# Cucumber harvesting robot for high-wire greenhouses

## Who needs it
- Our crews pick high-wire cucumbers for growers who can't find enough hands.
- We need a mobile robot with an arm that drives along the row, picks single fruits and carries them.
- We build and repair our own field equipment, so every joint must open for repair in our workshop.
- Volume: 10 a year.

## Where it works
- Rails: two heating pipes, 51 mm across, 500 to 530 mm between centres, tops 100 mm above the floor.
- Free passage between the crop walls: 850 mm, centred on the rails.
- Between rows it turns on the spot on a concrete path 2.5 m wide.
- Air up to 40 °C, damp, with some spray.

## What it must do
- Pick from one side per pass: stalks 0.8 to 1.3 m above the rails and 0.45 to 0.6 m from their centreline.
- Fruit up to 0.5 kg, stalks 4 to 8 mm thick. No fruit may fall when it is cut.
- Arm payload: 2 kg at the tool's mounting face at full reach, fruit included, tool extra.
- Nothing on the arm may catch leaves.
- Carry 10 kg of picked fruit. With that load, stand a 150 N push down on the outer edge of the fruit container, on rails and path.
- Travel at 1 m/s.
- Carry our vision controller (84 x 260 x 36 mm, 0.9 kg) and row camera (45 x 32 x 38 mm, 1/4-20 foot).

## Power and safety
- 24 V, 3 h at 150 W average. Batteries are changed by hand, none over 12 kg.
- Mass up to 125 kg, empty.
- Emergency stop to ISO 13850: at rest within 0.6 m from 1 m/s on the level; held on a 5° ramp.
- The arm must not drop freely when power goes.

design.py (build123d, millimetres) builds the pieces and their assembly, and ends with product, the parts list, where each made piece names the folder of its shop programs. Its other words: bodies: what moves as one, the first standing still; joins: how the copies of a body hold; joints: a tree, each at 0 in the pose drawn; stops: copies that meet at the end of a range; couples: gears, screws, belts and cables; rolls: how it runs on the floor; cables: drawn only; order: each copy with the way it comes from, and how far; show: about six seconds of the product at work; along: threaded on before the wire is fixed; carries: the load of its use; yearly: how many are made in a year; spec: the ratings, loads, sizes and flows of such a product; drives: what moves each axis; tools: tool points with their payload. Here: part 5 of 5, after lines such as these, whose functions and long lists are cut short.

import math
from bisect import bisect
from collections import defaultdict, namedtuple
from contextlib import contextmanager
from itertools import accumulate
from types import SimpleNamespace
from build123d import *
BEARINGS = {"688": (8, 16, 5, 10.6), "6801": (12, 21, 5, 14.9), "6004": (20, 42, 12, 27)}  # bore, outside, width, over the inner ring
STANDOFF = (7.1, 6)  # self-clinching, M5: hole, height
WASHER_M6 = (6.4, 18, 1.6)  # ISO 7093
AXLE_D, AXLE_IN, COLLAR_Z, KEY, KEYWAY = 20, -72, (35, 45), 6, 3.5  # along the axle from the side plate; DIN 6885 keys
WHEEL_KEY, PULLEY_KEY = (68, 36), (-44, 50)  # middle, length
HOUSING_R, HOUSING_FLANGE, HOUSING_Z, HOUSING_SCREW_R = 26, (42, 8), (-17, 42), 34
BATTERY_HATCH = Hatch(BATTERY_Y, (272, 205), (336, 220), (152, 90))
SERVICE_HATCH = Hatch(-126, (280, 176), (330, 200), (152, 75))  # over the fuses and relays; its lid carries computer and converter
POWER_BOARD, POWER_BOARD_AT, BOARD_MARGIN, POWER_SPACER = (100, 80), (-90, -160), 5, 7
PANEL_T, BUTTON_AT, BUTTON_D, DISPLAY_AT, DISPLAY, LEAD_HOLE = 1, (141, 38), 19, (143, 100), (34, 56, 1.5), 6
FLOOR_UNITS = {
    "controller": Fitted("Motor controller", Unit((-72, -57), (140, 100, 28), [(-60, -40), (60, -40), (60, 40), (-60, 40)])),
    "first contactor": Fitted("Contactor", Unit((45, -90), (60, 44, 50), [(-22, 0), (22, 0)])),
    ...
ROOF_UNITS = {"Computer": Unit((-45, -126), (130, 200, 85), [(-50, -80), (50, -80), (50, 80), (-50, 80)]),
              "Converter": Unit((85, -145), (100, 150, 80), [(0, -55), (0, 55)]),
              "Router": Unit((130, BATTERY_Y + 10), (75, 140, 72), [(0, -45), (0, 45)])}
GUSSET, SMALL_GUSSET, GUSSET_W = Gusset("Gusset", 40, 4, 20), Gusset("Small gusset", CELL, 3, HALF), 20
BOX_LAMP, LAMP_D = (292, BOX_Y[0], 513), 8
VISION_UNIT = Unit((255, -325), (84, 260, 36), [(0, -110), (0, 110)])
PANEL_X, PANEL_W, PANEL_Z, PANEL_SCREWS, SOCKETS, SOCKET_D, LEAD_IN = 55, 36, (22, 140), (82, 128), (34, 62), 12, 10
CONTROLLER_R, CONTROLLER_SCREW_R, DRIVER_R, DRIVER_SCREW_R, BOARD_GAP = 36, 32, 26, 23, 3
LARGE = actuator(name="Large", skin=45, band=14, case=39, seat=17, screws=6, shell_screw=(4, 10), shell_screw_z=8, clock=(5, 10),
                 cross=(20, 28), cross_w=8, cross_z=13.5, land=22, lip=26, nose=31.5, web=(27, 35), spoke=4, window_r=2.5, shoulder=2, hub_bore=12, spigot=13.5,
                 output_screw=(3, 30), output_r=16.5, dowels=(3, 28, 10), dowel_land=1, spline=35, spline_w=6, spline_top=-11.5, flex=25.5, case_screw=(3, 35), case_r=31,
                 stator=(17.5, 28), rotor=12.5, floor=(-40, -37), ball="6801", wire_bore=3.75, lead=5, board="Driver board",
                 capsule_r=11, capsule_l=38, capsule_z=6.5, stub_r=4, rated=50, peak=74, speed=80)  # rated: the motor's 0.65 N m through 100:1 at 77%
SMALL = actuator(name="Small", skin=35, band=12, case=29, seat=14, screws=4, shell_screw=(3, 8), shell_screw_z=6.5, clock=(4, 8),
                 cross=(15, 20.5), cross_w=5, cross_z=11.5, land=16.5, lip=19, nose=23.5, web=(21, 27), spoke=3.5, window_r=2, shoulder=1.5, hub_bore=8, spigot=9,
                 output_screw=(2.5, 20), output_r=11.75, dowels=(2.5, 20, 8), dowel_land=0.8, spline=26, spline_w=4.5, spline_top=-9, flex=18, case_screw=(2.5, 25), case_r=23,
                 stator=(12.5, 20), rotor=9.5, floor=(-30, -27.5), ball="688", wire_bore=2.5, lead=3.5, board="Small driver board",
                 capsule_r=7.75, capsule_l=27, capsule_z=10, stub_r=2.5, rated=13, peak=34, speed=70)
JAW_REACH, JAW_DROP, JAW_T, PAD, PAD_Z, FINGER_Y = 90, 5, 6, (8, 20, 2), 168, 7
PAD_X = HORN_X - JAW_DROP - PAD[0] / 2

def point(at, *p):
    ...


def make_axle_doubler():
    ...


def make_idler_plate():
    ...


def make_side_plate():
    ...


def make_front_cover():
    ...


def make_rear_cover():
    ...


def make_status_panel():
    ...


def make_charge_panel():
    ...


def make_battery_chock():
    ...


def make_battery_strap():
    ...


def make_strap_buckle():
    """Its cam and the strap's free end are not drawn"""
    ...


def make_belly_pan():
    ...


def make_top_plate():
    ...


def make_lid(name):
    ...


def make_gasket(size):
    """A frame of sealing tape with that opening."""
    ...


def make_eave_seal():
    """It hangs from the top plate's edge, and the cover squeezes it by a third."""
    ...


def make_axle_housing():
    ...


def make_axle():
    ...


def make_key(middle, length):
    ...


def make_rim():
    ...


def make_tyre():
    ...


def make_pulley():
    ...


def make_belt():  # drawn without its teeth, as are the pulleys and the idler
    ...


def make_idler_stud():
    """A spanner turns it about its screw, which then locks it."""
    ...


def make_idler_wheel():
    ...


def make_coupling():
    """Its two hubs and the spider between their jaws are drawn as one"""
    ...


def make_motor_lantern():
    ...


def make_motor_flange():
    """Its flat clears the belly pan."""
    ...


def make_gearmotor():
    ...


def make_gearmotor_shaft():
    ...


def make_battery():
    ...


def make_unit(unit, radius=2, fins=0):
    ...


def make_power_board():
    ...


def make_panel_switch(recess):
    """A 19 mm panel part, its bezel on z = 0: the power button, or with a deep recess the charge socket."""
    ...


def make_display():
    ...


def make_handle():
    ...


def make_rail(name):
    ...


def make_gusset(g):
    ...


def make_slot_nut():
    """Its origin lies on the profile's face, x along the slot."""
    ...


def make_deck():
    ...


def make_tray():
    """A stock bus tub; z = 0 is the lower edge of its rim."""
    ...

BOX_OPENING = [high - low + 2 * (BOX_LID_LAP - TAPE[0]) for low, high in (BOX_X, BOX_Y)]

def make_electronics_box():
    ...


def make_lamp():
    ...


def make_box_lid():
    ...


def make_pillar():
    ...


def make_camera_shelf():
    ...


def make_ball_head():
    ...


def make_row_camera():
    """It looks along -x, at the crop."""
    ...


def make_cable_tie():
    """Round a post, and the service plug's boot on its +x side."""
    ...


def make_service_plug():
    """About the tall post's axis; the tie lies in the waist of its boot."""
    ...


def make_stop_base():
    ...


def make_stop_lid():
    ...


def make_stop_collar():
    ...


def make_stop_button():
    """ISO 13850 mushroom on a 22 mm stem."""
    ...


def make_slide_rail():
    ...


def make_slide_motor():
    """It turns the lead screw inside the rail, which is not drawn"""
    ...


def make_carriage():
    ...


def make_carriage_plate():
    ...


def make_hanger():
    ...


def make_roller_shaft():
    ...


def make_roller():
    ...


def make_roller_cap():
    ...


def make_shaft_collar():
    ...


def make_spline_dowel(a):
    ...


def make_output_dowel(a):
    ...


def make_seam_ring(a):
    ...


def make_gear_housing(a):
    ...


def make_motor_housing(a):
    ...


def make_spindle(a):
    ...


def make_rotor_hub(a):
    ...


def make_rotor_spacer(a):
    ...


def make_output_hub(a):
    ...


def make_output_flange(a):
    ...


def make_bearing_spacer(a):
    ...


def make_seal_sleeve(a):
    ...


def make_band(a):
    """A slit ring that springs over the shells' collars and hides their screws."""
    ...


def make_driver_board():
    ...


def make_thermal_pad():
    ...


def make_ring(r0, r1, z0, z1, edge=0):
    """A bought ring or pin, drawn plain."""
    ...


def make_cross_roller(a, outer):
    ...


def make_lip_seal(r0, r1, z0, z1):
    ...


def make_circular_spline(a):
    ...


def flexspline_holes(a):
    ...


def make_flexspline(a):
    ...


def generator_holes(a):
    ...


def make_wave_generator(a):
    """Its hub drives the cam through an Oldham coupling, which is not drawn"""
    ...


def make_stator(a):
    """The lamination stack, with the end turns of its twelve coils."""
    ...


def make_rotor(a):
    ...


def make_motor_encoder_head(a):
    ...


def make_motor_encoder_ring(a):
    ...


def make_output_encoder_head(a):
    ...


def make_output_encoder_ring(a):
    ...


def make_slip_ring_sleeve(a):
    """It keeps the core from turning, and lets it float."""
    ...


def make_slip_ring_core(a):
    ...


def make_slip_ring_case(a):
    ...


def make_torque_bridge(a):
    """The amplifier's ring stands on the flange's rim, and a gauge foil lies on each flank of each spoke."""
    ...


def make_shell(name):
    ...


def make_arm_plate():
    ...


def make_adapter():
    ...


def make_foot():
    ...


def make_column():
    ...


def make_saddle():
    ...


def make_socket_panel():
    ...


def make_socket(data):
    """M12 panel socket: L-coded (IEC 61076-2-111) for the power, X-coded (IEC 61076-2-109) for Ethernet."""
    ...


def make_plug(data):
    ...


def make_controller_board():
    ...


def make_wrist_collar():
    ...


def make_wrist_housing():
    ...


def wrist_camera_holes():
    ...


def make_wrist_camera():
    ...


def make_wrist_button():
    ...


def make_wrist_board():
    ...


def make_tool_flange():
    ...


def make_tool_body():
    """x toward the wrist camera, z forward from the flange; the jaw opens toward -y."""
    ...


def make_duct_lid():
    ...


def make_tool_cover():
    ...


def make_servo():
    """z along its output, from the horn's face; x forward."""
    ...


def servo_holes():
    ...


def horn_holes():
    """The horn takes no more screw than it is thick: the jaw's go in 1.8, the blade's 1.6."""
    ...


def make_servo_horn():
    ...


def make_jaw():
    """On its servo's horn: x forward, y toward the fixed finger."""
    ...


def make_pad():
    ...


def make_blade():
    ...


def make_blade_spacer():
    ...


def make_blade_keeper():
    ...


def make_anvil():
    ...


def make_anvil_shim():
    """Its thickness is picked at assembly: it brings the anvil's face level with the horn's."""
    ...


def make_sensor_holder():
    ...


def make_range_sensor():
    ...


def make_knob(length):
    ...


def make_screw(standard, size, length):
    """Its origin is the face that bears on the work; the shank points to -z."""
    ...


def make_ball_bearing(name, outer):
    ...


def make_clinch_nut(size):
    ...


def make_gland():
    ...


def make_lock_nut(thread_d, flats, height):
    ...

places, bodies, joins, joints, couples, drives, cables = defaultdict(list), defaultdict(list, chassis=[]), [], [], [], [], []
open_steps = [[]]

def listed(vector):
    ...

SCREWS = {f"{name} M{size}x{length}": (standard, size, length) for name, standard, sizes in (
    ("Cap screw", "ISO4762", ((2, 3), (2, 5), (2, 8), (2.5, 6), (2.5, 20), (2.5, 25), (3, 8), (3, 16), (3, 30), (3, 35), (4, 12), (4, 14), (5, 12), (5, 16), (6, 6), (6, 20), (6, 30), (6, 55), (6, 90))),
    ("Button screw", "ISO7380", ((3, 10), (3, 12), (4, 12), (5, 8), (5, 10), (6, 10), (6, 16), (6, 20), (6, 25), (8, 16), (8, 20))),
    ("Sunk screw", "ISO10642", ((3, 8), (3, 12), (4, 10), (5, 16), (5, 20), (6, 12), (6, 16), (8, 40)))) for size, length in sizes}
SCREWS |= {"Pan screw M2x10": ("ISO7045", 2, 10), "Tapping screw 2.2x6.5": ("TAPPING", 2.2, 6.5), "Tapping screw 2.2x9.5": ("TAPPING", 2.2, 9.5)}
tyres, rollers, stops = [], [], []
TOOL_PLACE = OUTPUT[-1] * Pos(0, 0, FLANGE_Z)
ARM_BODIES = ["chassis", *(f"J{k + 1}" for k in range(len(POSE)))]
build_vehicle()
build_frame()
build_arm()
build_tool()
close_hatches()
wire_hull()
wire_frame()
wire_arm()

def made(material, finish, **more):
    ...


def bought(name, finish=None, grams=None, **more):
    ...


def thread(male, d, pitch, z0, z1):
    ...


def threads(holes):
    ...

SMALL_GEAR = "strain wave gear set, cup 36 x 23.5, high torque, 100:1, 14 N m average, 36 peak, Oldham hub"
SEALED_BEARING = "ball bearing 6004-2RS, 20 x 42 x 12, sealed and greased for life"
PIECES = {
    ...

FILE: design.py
    "Large spline dowel": bought("hardened diamond dowel pin 3 m6 x 10, head 2.98 x 5.2", "steel", 0.5),
    "Large clock dowel": bought("hardened dowel pin ISO 8734, 5 x 10", "steel", 1.5),
    "Large motor encoder head": bought("motor encoder read head 3.3 V, large", "green plastic", 2),
    "Large motor encoder ring": bought("motor encoder magnet ring, large", "dark grey plastic", 1.5),
    "Large output encoder head": bought("absolute encoder read head 3.3 V, 19 bit, on a slit clamp collar, large", "green plastic", 6),
    "Large output encoder ring": bought("absolute encoder magnet ring, large", "dark grey plastic", 3),
    "Large slip ring core": bought("capsule slip ring 22 x 38, 24 gold ways of 2 A, 100 Mbit/s", "brass", 12),
    "Large slip ring case": bought("capsule slip ring 22 x 38, 24 gold ways of 2 A, 100 Mbit/s", "black plastic", 12),
    "Large slip ring sleeve": bought("silicone sleeve 8 x 9.4 x 3", "black rubber", 0.07, material="silicone"),
    "Large torque bridge": bought("strain gauge bridge with one-wire digital amplifier 3.3 V, large", "green plastic", 5),
    "Thermal pad": bought("thermal pad 20 x 10 x 3.5, soft silicone gap filler, 6 W/mK, insulating, self-adhesive", "grey rubber", 2.2, material="silicone"),
    "Small gear housing": made("aluminium 6061-T6", "#c9cbcd anodised aluminium"),
    "Small motor housing": made("aluminium 6061-T6", "aluminium"),
    "Small spindle": made("stainless steel 303", "stainless steel"),
    "Small rotor hub": made("stainless steel 303", "stainless steel"),
    "Small rotor spacer": made("aluminium 6061-T6", "aluminium"),
    "Small output hub": made("aluminium 7075-T6", "aluminium"),
    "Small output flange": made("aluminium 7075-T6", "#77756c anodised aluminium"),
    "Small bearing spacer": made("aluminium 6061-T6", "aluminium"),
    "Small seal sleeve": made("stainless steel 303", "stainless steel"),
    "Small band": made("PA12", "white plastic", flexible=True),
    "Small circular spline": bought(SMALL_GEAR, "steel", 40),
    "Small flexspline": bought(SMALL_GEAR, "steel", 20, threads=threads(flexspline_holes(SMALL))),
    "Small wave generator": bought(SMALL_GEAR, "steel", 35, threads=threads(generator_holes(SMALL))),
    "Small stator": bought("frameless motor 40 x 12, 24 V, 0.17 N m rated, 0.45 peak", "copper", 55),
    "Small rotor": bought("frameless motor 40 x 12, 24 V, 0.17 N m rated, 0.45 peak", "nickel", 16),
    "Small cross roller outer": bought("crossed roller bearing 30 x 41 x 5", "steel", 11),
    "Small cross roller inner": bought("crossed roller bearing 30 x 41 x 5", "steel", 9),
    "Small lip seal": bought("shaft seal 33 x 38 x 3", "black rubber", 2, material="rubber NBR"),
    "Small seam ring": bought("ORING 46x1.5", material="rubber NBR"),
    "Small output dowel": bought("hardened diamond dowel pin 2.5 m6 x 20, head 2.48 x 3.2", "steel", 0.75),
    "Small spline dowel": bought("hardened diamond dowel pin 2.5 m6 x 8, head 2.48 x 4.2", "steel", 0.25),
    "Small clock dowel": bought("hardened dowel pin ISO 8734, 4 x 8", "steel", 0.8),
    "Small motor encoder head": bought("motor encoder read head 3.3 V, small", "green plastic", 2),
    "Small motor encoder ring": bought("motor encoder magnet ring, small", "dark grey plastic", 0.4),
    "Small output encoder head": bought("absolute encoder read head 3.3 V, 19 bit, on a slit clamp collar, small", "green plastic", 3),
    "Small output encoder ring": bought("absolute encoder magnet ring, small", "dark grey plastic", 0.8),
    "Small slip ring core": bought("capsule slip ring 15.5 x 27, 18 gold ways of 1.5 A, 100 Mbit/s", "brass", 5),
    "Small slip ring case": bought("capsule slip ring 15.5 x 27, 18 gold ways of 1.5 A, 100 Mbit/s", "black plastic", 5),
    "Small slip ring sleeve": bought("silicone sleeve 5 x 6.4 x 3", "black rubber", 0.05, material="silicone"),
    "Small torque bridge": bought("strain gauge bridge with one-wire digital amplifier 3.3 V, small", "green plastic", 3),
    "Wrist housing": made("PA12", "white plastic"),
    "Wrist collar": made("aluminium 6061-T6", "aluminium"),
    "Tool flange": made("aluminium 6061-T6", "white paint"),
    "Wrist camera": bought("colour and stereo depth camera module, 100 Mbit/s Ethernet, 24 V 3 W", "black plastic", 40, threads=threads(wrist_camera_holes())),
    "Wrist button": bought("sealed push button 10 mm, 24 V 0.1 A", "light grey plastic", 2),
    "Tool body": made("PA12", "#f6f3ea plastic"),
    "Tool cover": made("PA12", "#f6f3ea plastic"),
    "Duct lid": made("PA12", "#f6f3ea plastic"),
    "Sensor holder": made("PA12", "#f6f3ea plastic"),
    "Jaw": made("PA12", "#1778c0 plastic"),
    "Pad": made("rubber EPDM", "#1d8a78 rubber"),
    "Blade": made("stainless steel 420", "stainless steel"),
    "Anvil": made("stainless steel 420", "stainless steel"),
    "Anvil shim": made("stainless steel 304", "stainless steel"),
    "Blade spacer": made("stainless steel 304", "stainless steel"),
    "Blade keeper": made("stainless steel 304", "stainless steel"),
    "Servo": bought("servo actuator RS-485, 24 V, 3.3 N m stall, 31 rpm, with encoder", "black plastic", 76, threads=threads(servo_holes())),
    "Servo horn": bought("servo actuator RS-485, 24 V, 3.3 N m stall, 31 rpm, with encoder", "aluminium", 6, threads=threads(horn_holes())),
    "Range sensor": bought("laser range sensor 8 mm, RS-485, 24 V 0.3 W", "black plastic", 4),
    "Thumb screw": bought("thumb screw M5 x 10, 20 mm knob", "black plastic", 5, threads=[thread(True, 5, 0.8, 0, -10)]),
    "Bearing 6004 inner": bought(SEALED_BEARING, "steel", 25),
    "Bearing 6004 outer": bought(SEALED_BEARING, "steel", 44),
    "Bearing 6801 inner": bought("BEARING 6801"),
    "Bearing 6801 outer": bought("BEARING 6801"),
    "Bearing 688 inner": bought("BEARING 688"),
    "Bearing 688 outer": bought("BEARING 688"),
    "Cable gland": bought("cable gland M16 x 1.5, nylon", "black plastic", 7, threads=[thread(True, 16, 1.5, 0, -8)]),
    "Gland nut": bought("lock nut M16 x 1.5, nylon", "black plastic", 2, threads=[thread(False, 16, 1.5, 0, 4.5)]),
    "Cable bush": bought("rubber grommet for a 10 mm hole", "black rubber", 0.3, material="rubber"),
    "Clinch nut M4": bought("CLINCH M4"),
    "Clinch nut M5": bought("CLINCH M5"),
    "Clinch nut M6": bought("CLINCH M6"),
    "Standoff M5": bought("STANDOFF M5x6"),
    "Washer M6": bought("washer ISO 7093, 6.4 x 18 x 1.6", "stainless steel", 3),
    "Washer M8": bought("washer ISO 7093, 8.4 x 24 x 2", "stainless steel", 6),
    "Spacer M2x3": bought("nylon spacer 2.2 x 4 x 3", "white plastic", 0.1),
    "Spacer M3x3": bought("nylon spacer 3.2 x 6 x 3", "white plastic", 0.1),
    "Spacer M3x7": bought("nylon spacer 3.2 x 6 x 7", "white plastic", 0.2),
    "Insert M3": bought("INSERT M3x5"),
    "Insert M5": bought("INSERT M5x8"),
    "Set screw M3x4": bought("ISO4026 M3x4"),
    "Set screw M5x8": bought("ISO4026 M5x8"),
    "Set screw M6x6": bought("ISO4026 M6x6"),
    "Set screw M8x12": bought("ISO4026 M8x12"),
    **{name: {"bought": f"{standard} {name.split()[-1]}", "finish": "stainless steel"} for name, (standard, _, _) in SCREWS.items()},
}
for a in (LARGE, SMALL):  # the screws that clamp the output bearing are of class 12.9
    for size in (a.output_screw, a.case_screw):
        PIECES["Cap screw M{}x{}".format(*size)]["finish"] = "blackened steel"
for name, piece in PIECES.items():
    if "bought" not in piece:
        piece["folder"] = name.lower().replace(" ", "_")


def copies(name, shape):
    return [at * shape for at in places[name]]


if __name__ == "__main__":
    assembly = Compound(children=[
        *copies("Belly pan", make_belly_pan()),  # Belly pan
        *copies("Side plate", make_side_plate()),  # Side plate
        *copies("Top plate", make_top_plate()),  # Top plate
        *copies("Front cover", make_front_cover()),  # Front cover
        *copies("Rear cover", make_rear_cover()),  # Rear cover
        *copies("Status panel", make_status_panel()),  # Status panel
        *copies("Charge panel", make_charge_panel()),  # Charge panel
        *copies("Axle housing", make_axle_housing()),  # Axle housing
        *copies("Axle", make_axle()),  # Axle
        *copies("Axle doubler", make_axle_doubler()),  # Axle doubler
        *copies("Idler plate", make_idler_plate()),  # Idler plate
        *copies("Motor lantern", make_motor_lantern()),  # Motor lantern
        *copies("Motor flange", make_motor_flange()),  # Motor flange
        *copies("Battery chock", make_battery_chock()),  # Battery chock
        *copies("Hatch lid", make_lid("Hatch lid")),  # Hatch lid
        *copies("Service lid", make_lid("Service lid")),  # Service lid
        *copies("Power board", make_power_board()),  # Power board
        *copies("Tyre", make_tyre()),  # Tyre
        *copies("Rim", make_rim()),  # Rim
        *copies("Wheel key", make_key(*WHEEL_KEY)),  # Wheel key
        *copies("Pulley key", make_key(*PULLEY_KEY)),  # Pulley key
        *copies("Axle seal", make_lip_seal(AXLE_D / 2 + 3, BEARINGS["6004"][1] / 2, COLLAR_Z[0] + 1, HOUSING_Z[1])),  # Axle seal
        *copies("Pulley", make_pulley()),  # Pulley
        *copies("Belt", make_belt()),  # Belt
        *copies("Idler stud", make_idler_stud()),  # Idler stud
        *copies("Idler wheel", make_idler_wheel()),  # Idler wheel
        *copies("Battery strap", make_battery_strap()),  # Battery strap
        *copies("Strap buckle", make_strap_buckle()),  # Strap buckle
        *copies("Hatch gasket", make_gasket(BATTERY_HATCH.opening)),  # Hatch gasket
        *copies("Service gasket", make_gasket(SERVICE_HATCH.opening)),  # Service gasket
        *copies("Box gasket", make_gasket(BOX_OPENING)),  # Box gasket
        *copies("Eave seal", make_eave_seal()),  # Eave seal
        *copies("Coupling", make_coupling()),  # Coupling
        *copies("Gearmotor", make_gearmotor()),  # Gearmotor
        *copies("Gearmotor shaft", make_gearmotor_shaft()),  # Gearmotor shaft
        *copies("Battery", make_battery()),  # Battery
        *copies("Motor controller", make_unit(FLOOR_UNITS["controller"].unit, fins=9)),  # Motor controller
        *copies("Contactor", make_unit(FLOOR_UNITS["first contactor"].unit)),  # Contactor
        *copies("Main fuse", make_unit(FLOOR_UNITS["fuse"].unit)),  # Main fuse
        *copies("Battery guard", make_unit(FLOOR_UNITS["guard"].unit)),  # Battery guard
        *copies("Safety relay", make_unit(FLOOR_UNITS["safety"].unit)),  # Safety relay
        *copies("Shunt regulator", make_unit(FLOOR_UNITS["shunt"].unit)),  # Shunt regulator
        *copies("Lift controller", make_unit(FLOOR_UNITS["lift"].unit)),  # Lift controller
        *copies("Computer", make_unit(ROOF_UNITS["Computer"], fins=10)),  # Computer
        *copies("Converter", make_unit(ROOF_UNITS["Converter"], fins=7)),  # Converter
        *copies("Router", make_unit(ROOF_UNITS["Router"], radius=20)),  # Router
        *copies("Power button", make_panel_switch(0.5)),  # Power button
        *copies("Reset button", make_panel_switch(0.5)),  # Reset button
        *copies("Charge socket", make_panel_switch(12)),  # Charge socket
        *copies("Panel nut", make_lock_nut(BUTTON_D, 23, 3)),  # Panel nut
        *copies("Status display", make_display()),  # Status display
        *copies("Handle", make_handle()),  # Handle
        *copies("Lower rail", make_rail("Lower rail")),  # Lower rail
        *copies("Cross rail", make_rail("Cross rail")),  # Cross rail
        *copies("Leg", make_rail("Leg")),  # Leg
        *copies("Upper rail", make_rail("Upper rail")),  # Upper rail
        *copies("Riser", make_rail("Riser")),  # Riser
        *copies("Deck beam", make_rail("Deck beam")),  # Deck beam
        *copies("Front beam", make_rail("Front beam")),  # Front beam
        *copies("Tray rail", make_rail("Tray rail")),  # Tray rail
        *copies("Tall post", make_rail("Tall post")),  # Tall post
        *copies("Camera post", make_rail("Camera post")),  # Camera post
        *copies("Rear post", make_rail("Rear post")),  # Rear post
        *copies("Short post", make_rail("Short post")),  # Short post
        *copies("Bridge", make_rail("Bridge")),  # Bridge
        *copies("Outrigger", make_rail("Outrigger")),  # Outrigger
        *copies("Upright", make_rail("Upright")),  # Upright
        *copies("Rung", make_rail("Rung")),  # Rung
        *copies("Strut", make_rail("Strut")),  # Strut
        *copies("Gusset", make_gusset(GUSSET)),  # Gusset
        *copies("Small gusset", make_gusset(SMALL_GUSSET)),  # Small gusset
        *copies("Cable tie", make_cable_tie()),  # Cable tie
        *copies("Service plug", make_service_plug()),  # Service plug
        *copies("Slot nut", make_slot_nut()),  # Slot nut
        *copies("Deck", make_deck()),  # Deck
        *copies("Deck lid", make_lid("Deck lid")),  # Deck lid
        *copies("Tray", make_tray()),  # Tray
        *copies("Electronics box", make_electronics_box()),  # Electronics box
        *copies("Box lid", make_box_lid()),  # Box lid
        *copies("Lamp", make_lamp()),  # Lamp
        *copies("Lamp nut", make_lock_nut(LAMP_D, 10, 2)),  # Lamp nut
        *copies("Pillar", make_pillar()),  # Pillar
        *copies("Vision controller", make_unit(VISION_UNIT, fins=6)),  # Vision controller
        *copies("Camera shelf", make_camera_shelf()),  # Camera shelf
        *copies("Ball head", make_ball_head()),  # Ball head
        *copies("Row camera", make_row_camera()),  # Row camera
        *copies("Stop box", make_stop_base()),  # Stop box
        *copies("Stop box lid", make_stop_lid()),  # Stop box lid
        *copies("Stop collar", make_stop_collar()),  # Stop collar
        *copies("Stop button", make_stop_button()),  # Stop button

        *copies("Slide rail", make_slide_rail()),  # Slide rail
        *copies("Slide motor", make_slide_motor()),  # Slide motor
        *copies("Carriage", make_carriage()),  # Carriage
        *copies("Carriage plate", make_carriage_plate()),  # Carriage plate
        *copies("Hanger", make_hanger()),  # Hanger
        *copies("Roller shaft", make_roller_shaft()),  # Roller shaft
        *copies("Roller", make_roller()),  # Roller
        *copies("Roller cap", make_roller_cap()),  # Roller cap
        *copies("Shaft collar", make_shaft_collar()),  # Shaft collar
        *copies("Arm plate", make_arm_plate()),  # Arm plate
        *copies("Adapter", make_adapter()),  # Adapter
        *copies("Foot", make_foot()),  # Foot
        *copies("Column", make_column()),  # Column
        *copies("Saddle", make_saddle()),  # Saddle
        *copies("Socket panel", make_socket_panel()),  # Socket panel
        *copies("Controller board", make_controller_board()),  # Controller board
        *copies("Driver board", make_driver_board()),  # Driver board
        *copies("Small driver board", make_driver_board()),  # Small driver board
        *copies("Wrist board", make_wrist_board()),  # Wrist board
        *copies("Socket", make_socket(False)),  # Socket
        *copies("Plug", make_plug(False)),  # Plug
        *copies("Data socket", make_socket(True)),  # Data socket
        *copies("Data plug", make_plug(True)),  # Data plug
        *copies("Shoulder shell", make_shell("Shoulder")),  # Shoulder shell
        *copies("Upper arm shell", make_shell("Upper arm")),  # Upper arm shell
        *copies("Elbow shell", make_shell("Elbow")),  # Elbow shell
        *copies("Forearm shell", make_shell("Forearm")),  # Forearm shell
        *copies("Inner wrist shell", make_shell("Inner wrist")),  # Inner wrist shell
        *copies("Outer wrist shell", make_shell("Outer wrist")),  # Outer wrist shell
        *copies("Large gear housing", make_gear_housing(LARGE)),  # Large gear housing
        *copies("Large motor housing", make_motor_housing(LARGE)),  # Large motor housing
        *copies("Large spindle", make_spindle(LARGE)),  # Large spindle
        *copies("Large rotor hub", make_rotor_hub(LARGE)),  # Large rotor hub
        *copies("Large rotor spacer", make_rotor_spacer(LARGE)),  # Large rotor spacer
        *copies("Large output hub", make_output_hub(LARGE)),  # Large output hub
        *copies("Large output flange", make_output_flange(LARGE)),  # Large output flange
        *copies("Large bearing spacer", make_bearing_spacer(LARGE)),  # Large bearing spacer
        *copies("Large seal sleeve", make_seal_sleeve(LARGE)),  # Large seal sleeve
        *copies("Large band", make_band(LARGE)),  # Large band
        *copies("Large circular spline", make_circular_spline(LARGE)),  # Large circular spline
        *copies("Large flexspline", make_flexspline(LARGE)),  # Large flexspline
        *copies("Large wave generator", make_wave_generator(LARGE)),  # Large wave generator
        *copies("Large stator", make_stator(LARGE)),  # Large stator
        *copies("Large rotor", make_rotor(LARGE)),  # Large rotor
        *copies("Large cross roller outer", make_cross_roller(LARGE, True)),  # Large cross roller outer
        *copies("Large cross roller inner", make_cross_roller(LARGE, False)),  # Large cross roller inner
        *copies("Large lip seal", make_lip_seal(LARGE.land, LARGE.lip, LARGE.cross_top + 0.5, LARGE.nose_top)),  # Large lip seal
        *copies("Large seam ring", make_seam_ring(LARGE)),  # Large seam ring
        *copies("Large output dowel", make_output_dowel(LARGE)),  # Large output dowel
        *copies("Large spline dowel", make_spline_dowel(LARGE)),  # Large spline dowel
        *copies("Large clock dowel", make_ring(0, LARGE.clock[0] / 2, 0, LARGE.clock[1], 0.4)),  # Large clock dowel
        *copies("Large motor encoder head", make_motor_encoder_head(LARGE)),  # Large motor encoder head
        *copies("Large motor encoder ring", make_motor_encoder_ring(LARGE)),  # Large motor encoder ring
        *copies("Large output encoder head", make_output_encoder_head(LARGE)),  # Large output encoder head
        *copies("Large output encoder ring", make_output_encoder_ring(LARGE)),  # Large output encoder ring
        *copies("Large slip ring core", make_slip_ring_core(LARGE)),  # Large slip ring core
        *copies("Large slip ring case", make_slip_ring_case(LARGE)),  # Large slip ring case
        *copies("Large slip ring sleeve", make_slip_ring_sleeve(LARGE)),  # Large slip ring sleeve
        *copies("Large torque bridge", make_torque_bridge(LARGE)),  # Large torque bridge
        *copies("Thermal pad", make_thermal_pad()),  # Thermal pad
        *copies("Small gear housing", make_gear_housing(SMALL)),  # Small gear housing
        *copies("Small motor housing", make_motor_housing(SMALL)),  # Small motor housing
        *copies("Small spindle", make_spindle(SMALL)),  # Small spindle
        *copies("Small rotor hub", make_rotor_hub(SMALL)),  # Small rotor hub
        *copies("Small rotor spacer", make_rotor_spacer(SMALL)),  # Small rotor spacer
        *copies("Small output hub", make_output_hub(SMALL)),  # Small output hub
        *copies("Small output flange", make_output_flange(SMALL)),  # Small output flange
        *copies("Small bearing spacer", make_bearing_spacer(SMALL)),  # Small bearing spacer
        *copies("Small seal sleeve", make_seal_sleeve(SMALL)),  # Small seal sleeve
        *copies("Small band", make_band(SMALL)),  # Small band
        *copies("Small circular spline", make_circular_spline(SMALL)),  # Small circular spline
        *copies("Small flexspline", make_flexspline(SMALL)),  # Small flexspline
        *copies("Small wave generator", make_wave_generator(SMALL)),  # Small wave generator
        *copies("Small stator", make_stator(SMALL)),  # Small stator
        *copies("Small rotor", make_rotor(SMALL)),  # Small rotor
        *copies("Small cross roller outer", make_cross_roller(SMALL, True)),  # Small cross roller outer
        *copies("Small cross roller inner", make_cross_roller(SMALL, False)),  # Small cross roller inner
        *copies("Small lip seal", make_lip_seal(SMALL.land, SMALL.lip, SMALL.cross_top + 0.5, SMALL.nose_top)),  # Small lip seal
        *copies("Small seam ring", make_seam_ring(SMALL)),  # Small seam ring
        *copies("Small output dowel", make_output_dowel(SMALL)),  # Small output dowel
        *copies("Small spline dowel", make_spline_dowel(SMALL)),  # Small spline dowel
        *copies("Small clock dowel", make_ring(0, SMALL.clock[0] / 2, 0, SMALL.clock[1], 0.4)),  # Small clock dowel
        *copies("Small motor encoder head", make_motor_encoder_head(SMALL)),  # Small motor encoder head
        *copies("Small motor encoder ring", make_motor_encoder_ring(SMALL)),  # Small motor encoder ring
        *copies("Small output encoder head", make_output_encoder_head(SMALL)),  # Small output encoder head
        *copies("Small output encoder ring", make_output_encoder_ring(SMALL)),  # Small output encoder ring
        *copies("Small slip ring core", make_slip_ring_core(SMALL)),  # Small slip ring core
        *copies("Small slip ring case", make_slip_ring_case(SMALL)),  # Small slip ring case
        *copies("Small slip ring sleeve", make_slip_ring_sleeve(SMALL)),  # Small slip ring sleeve
        *copies("Small torque bridge", make_torque_bridge(SMALL)),  # Small torque bridge
        *copies("Wrist housing", make_wrist_housing()),  # Wrist housing
        *copies("Wrist collar", make_wrist_collar()),  # Wrist collar
        *copies("Tool flange", make_tool_flange()),  # Tool flange
        *copies("Wrist camera", make_wrist_camera()),  # Wrist camera
        *copies("Wrist button", make_wrist_button()),  # Wrist button
        *copies("Tool body", make_tool_body()),  # Tool body
        *copies("Tool cover", make_tool_cover()),  # Tool cover
        *copies("Duct lid", make_duct_lid()),  # Duct lid
        *copies("Sensor holder", make_sensor_holder()),  # Sensor holder
        *copies("Jaw", make_jaw()),  # Jaw
        *copies("Pad", make_pad()),  # Pad
        *copies("Blade", make_blade()),  # Blade
        *copies("Anvil", make_anvil()),  # Anvil
        *copies("Anvil shim", make_anvil_shim()),  # Anvil shim
        *copies("Blade spacer", make_blade_spacer()),  # Blade spacer
        *copies("Blade keeper", make_blade_keeper()),  # Blade keeper
        *copies("Servo", make_servo()),  # Servo
        *copies("Servo horn", make_servo_horn()),  # Servo horn
        *copies("Range sensor", make_range_sensor()),  # Range sensor
        *copies("Thumb screw", make_knob(10)),  # Thumb screw
        *copies("Bearing 6004 inner", make_ball_bearing("6004", False)),  # Bearing 6004 inner
        *copies("Bearing 6004 outer", make_ball_bearing("6004", True)),  # Bearing 6004 outer
        *copies("Bearing 6801 inner", make_ball_bearing("6801", False)),  # Bearing 6801 inner
        *copies("Bearing 6801 outer", make_ball_bearing("6801", True)),  # Bearing 6801 outer
        *copies("Bearing 688 inner", make_ball_bearing("688", False)),  # Bearing 688 inner
        *copies("Bearing 688 outer", make_ball_bearing("688", True)),  # Bearing 688 outer
        *copies("Cable gland", make_gland()),  # Cable gland
        *copies("Gland nut", make_lock_nut(16, 22, 4.5)),  # Gland nut
        *copies("Cable bush", make_ring(LEAD_IN / 2 - 1.5, LEAD_IN / 2 + 0.02, -7, 0, 0.4)),  # Cable bush
        *copies("Clinch nut M4", make_clinch_nut(4)),  # Clinch nut M4
        *copies("Clinch nut M5", make_clinch_nut(5)),  # Clinch nut M5
        *copies("Clinch nut M6", make_clinch_nut(6)),  # Clinch nut M6
        *copies("Standoff M5", make_ring(2.5, STANDOFF[0] / 2, 0, STANDOFF[1])),  # Standoff M5
        *copies("Washer M6", make_ring(WASHER_M6[0] / 2, WASHER_M6[1] / 2, 0, WASHER_M6[2])),  # Washer M6
        *copies("Washer M8", make_ring(4.2, 12, 0, 2)),  # Washer M8
        *copies("Spacer M2x3", make_ring(1.1, 2, 0, BOARD_GAP)),  # Spacer M2x3
        *copies("Spacer M3x3", make_ring(1.6, 3, 0, BOARD_GAP)),  # Spacer M3x3
        *copies("Spacer M3x7", make_ring(1.6, 3, 0, POWER_SPACER)),  # Spacer M3x7
        *copies("Insert M3", make_ring(1.5, 2, -5, 0)),  # Insert M3
        *copies("Insert M5", make_ring(2.5, 3, -8, 0)),  # Insert M5
        *copies("Set screw M3x4", make_ring(0, 1.5, -4, 0, 0.4)),  # Set screw M3x4
        *copies("Set screw M5x8", make_ring(0, 2.5, -8, 0, 0.6)),  # Set screw M5x8
        *copies("Set screw M6x6", make_ring(0, 3, -6, 0, 0.6)),  # Set screw M6x6
        *copies("Set screw M8x12", make_ring(0, 4, -12, 0, 0.6)),  # Set screw M8x12
        *copies("Cap screw M2x3", make_screw(*SCREWS["Cap screw M2x3"])),  # Cap screw M2x3
        *copies("Cap screw M2x5", make_screw(*SCREWS["Cap screw M2x5"])),  # Cap screw M2x5
        *copies("Cap screw M2x8", make_screw(*SCREWS["Cap screw M2x8"])),  # Cap screw M2x8
        *copies("Cap screw M2.5x6", make_screw(*SCREWS["Cap screw M2.5x6"])),  # Cap screw M2.5x6
        *copies("Cap screw M2.5x20", make_screw(*SCREWS["Cap screw M2.5x20"])),  # Cap screw M2.5x20
        *copies("Cap screw M2.5x25", make_screw(*SCREWS["Cap screw M2.5x25"])),  # Cap screw M2.5x25
        *copies("Cap screw M3x8", make_screw(*SCREWS["Cap screw M3x8"])),  # Cap screw M3x8
        *copies("Cap screw M3x16", make_screw(*SCREWS["Cap screw M3x16"])),  # Cap screw M3x16
        *copies("Cap screw M3x30", make_screw(*SCREWS["Cap screw M3x30"])),  # Cap screw M3x30
        *copies("Cap screw M3x35", make_screw(*SCREWS["Cap screw M3x35"])),  # Cap screw M3x35
        *copies("Cap screw M4x12", make_screw(*SCREWS["Cap screw M4x12"])),  # Cap screw M4x12
        *copies("Cap screw M4x14", make_screw(*SCREWS["Cap screw M4x14"])),  # Cap screw M4x14
        *copies("Cap screw M5x12", make_screw(*SCREWS["Cap screw M5x12"])),  # Cap screw M5x12
        *copies("Cap screw M5x16", make_screw(*SCREWS["Cap screw M5x16"])),  # Cap screw M5x16
        *copies("Cap screw M6x6", make_screw(*SCREWS["Cap screw M6x6"])),  # Cap screw M6x6
        *copies("Cap screw M6x20", make_screw(*SCREWS["Cap screw M6x20"])),  # Cap screw M6x20
        *copies("Cap screw M6x30", make_screw(*SCREWS["Cap screw M6x30"])),  # Cap screw M6x30
        *copies("Cap screw M6x55", make_screw(*SCREWS["Cap screw M6x55"])),  # Cap screw M6x55
        *copies("Cap screw M6x90", make_screw(*SCREWS["Cap screw M6x90"])),  # Cap screw M6x90
        *copies("Button screw M3x10", make_screw(*SCREWS["Button screw M3x10"])),  # Button screw M3x10
        *copies("Button screw M3x12", make_screw(*SCREWS["Button screw M3x12"])),  # Button screw M3x12
        *copies("Button screw M4x12", make_screw(*SCREWS["Button screw M4x12"])),  # Button screw M4x12
        *copies("Button screw M5x8", make_screw(*SCREWS["Button screw M5x8"])),  # Button screw M5x8
        *copies("Button screw M5x10", make_screw(*SCREWS["Button screw M5x10"])),  # Button screw M5x10
        *copies("Button screw M6x10", make_screw(*SCREWS["Button screw M6x10"])),  # Button screw M6x10
        *copies("Button screw M6x16", make_screw(*SCREWS["Button screw M6x16"])),  # Button screw M6x16
        *copies("Button screw M6x20", make_screw(*SCREWS["Button screw M6x20"])),  # Button screw M6x20
        *copies("Button screw M6x25", make_screw(*SCREWS["Button screw M6x25"])),  # Button screw M6x25
        *copies("Button screw M8x16", make_screw(*SCREWS["Button screw M8x16"])),  # Button screw M8x16
        *copies("Button screw M8x20", make_screw(*SCREWS["Button screw M8x20"])),  # Button screw M8x20
        *copies("Sunk screw M3x8", make_screw(*SCREWS["Sunk screw M3x8"])),  # Sunk screw M3x8
        *copies("Sunk screw M3x12", make_screw(*SCREWS["Sunk screw M3x12"])),  # Sunk screw M3x12
        *copies("Sunk screw M4x10", make_screw(*SCREWS["Sunk screw M4x10"])),  # Sunk screw M4x10
        *copies("Sunk screw M5x16", make_screw(*SCREWS["Sunk screw M5x16"])),  # Sunk screw M5x16
        *copies("Sunk screw M5x20", make_screw(*SCREWS["Sunk screw M5x20"])),  # Sunk screw M5x20
        *copies("Sunk screw M6x12", make_screw(*SCREWS["Sunk screw M6x12"])),  # Sunk screw M6x12
        *copies("Sunk screw M6x16", make_screw(*SCREWS["Sunk screw M6x16"])),  # Sunk screw M6x16
        *copies("Sunk screw M8x40", make_screw(*SCREWS["Sunk screw M8x40"])),  # Sunk screw M8x40
        *copies("Pan screw M2x10", make_screw(*SCREWS["Pan screw M2x10"])),  # Pan screw M2x10
        *copies("Tapping screw 2.2x6.5", make_screw(*SCREWS["Tapping screw 2.2x6.5"])),  # Tapping screw 2.2x6.5
        *copies("Tapping screw 2.2x9.5", make_screw(*SCREWS["Tapping screw 2.2x9.5"])),  # Tapping screw 2.2x9.5
    ])

DRAWN, GUIDES = dict.fromkeys(ARM_BODIES[1:], 0), ("front guide", "rear guide")
BACK, CLEAR, OVER_TRAY = (dict(zip(DRAWN, angles)) for angles in ((12, -4, 6, -4, -2, -18, -2), (16, -8, 4, 12, -2, -40, 15), (30, -24, 4, 43, 4, -31, 63)))

product = {
    "name": "High-wire cucumber harvester",
    "yearly": 10,
    "pieces": PIECES,
    "bodies": bodies,
    "joins": joins,
    "joints": joints,  # the arm's ranges are its own; the controller must also keep it clear of posts, deck and tray
    "stops": stops,
    "couples": couples,
    "drives": drives,
    "rolls": {"along": [0, -1, 0], "wheels": tyres + [[name, roller] for name, _, _, roller in rollers]},
    "tools": [{"on": "Tool flange-1", "at": listed(TOOL_PLACE.position), "payload_kg": 2},  # the arm's rating at its flange, fruit included: 48.6 N m on J2 at full reach
              {"on": "Tool cover-1", "at": listed(point(TOOL_PLACE, PAD_X, 0, PAD_Z)), "payload_kg": 0.5}],  # the gripper's: one fruit, between the pads
    "carries": [{"on": ["Tray-1"], "newtons": 100}],
    "cables": cables,
    "order": open_steps[0],
    "show": [
        {"move": dict.fromkeys(GUIDES, 10), "seconds": 0.5},  # guides up, as for a turn in the aisle: no higher, so that they still catch a lean
        {"move": dict.fromkeys(GUIDES, 0), "seconds": 0.5},  # and down until they bear
        {"move": {"roll": 450, **BACK, "grip": 35, "cut": 55}, "seconds": 1.4},  # along the row, jaw and blade open
        {"move": DRAWN, "seconds": 0.7},  # onto the stem
        {"move": {"grip": 0}, "seconds": 0.4},  # hold it
        {"move": {"cut": 0}, "seconds": 0.4},  # shear it
        {"move": CLEAR, "seconds": 0.8},  # out of the crop
        {"move": OVER_TRAY, "seconds": 1},
        {"move": {"grip": 35}, "seconds": 0.4},  # let the fruit into the tray
        {"move": {**DRAWN, "grip": 0}, "seconds": 1.2},
    ],
    "spec": {"grams": 97000, "volts": 24, "watts": 150, "run_hours": 3},
}
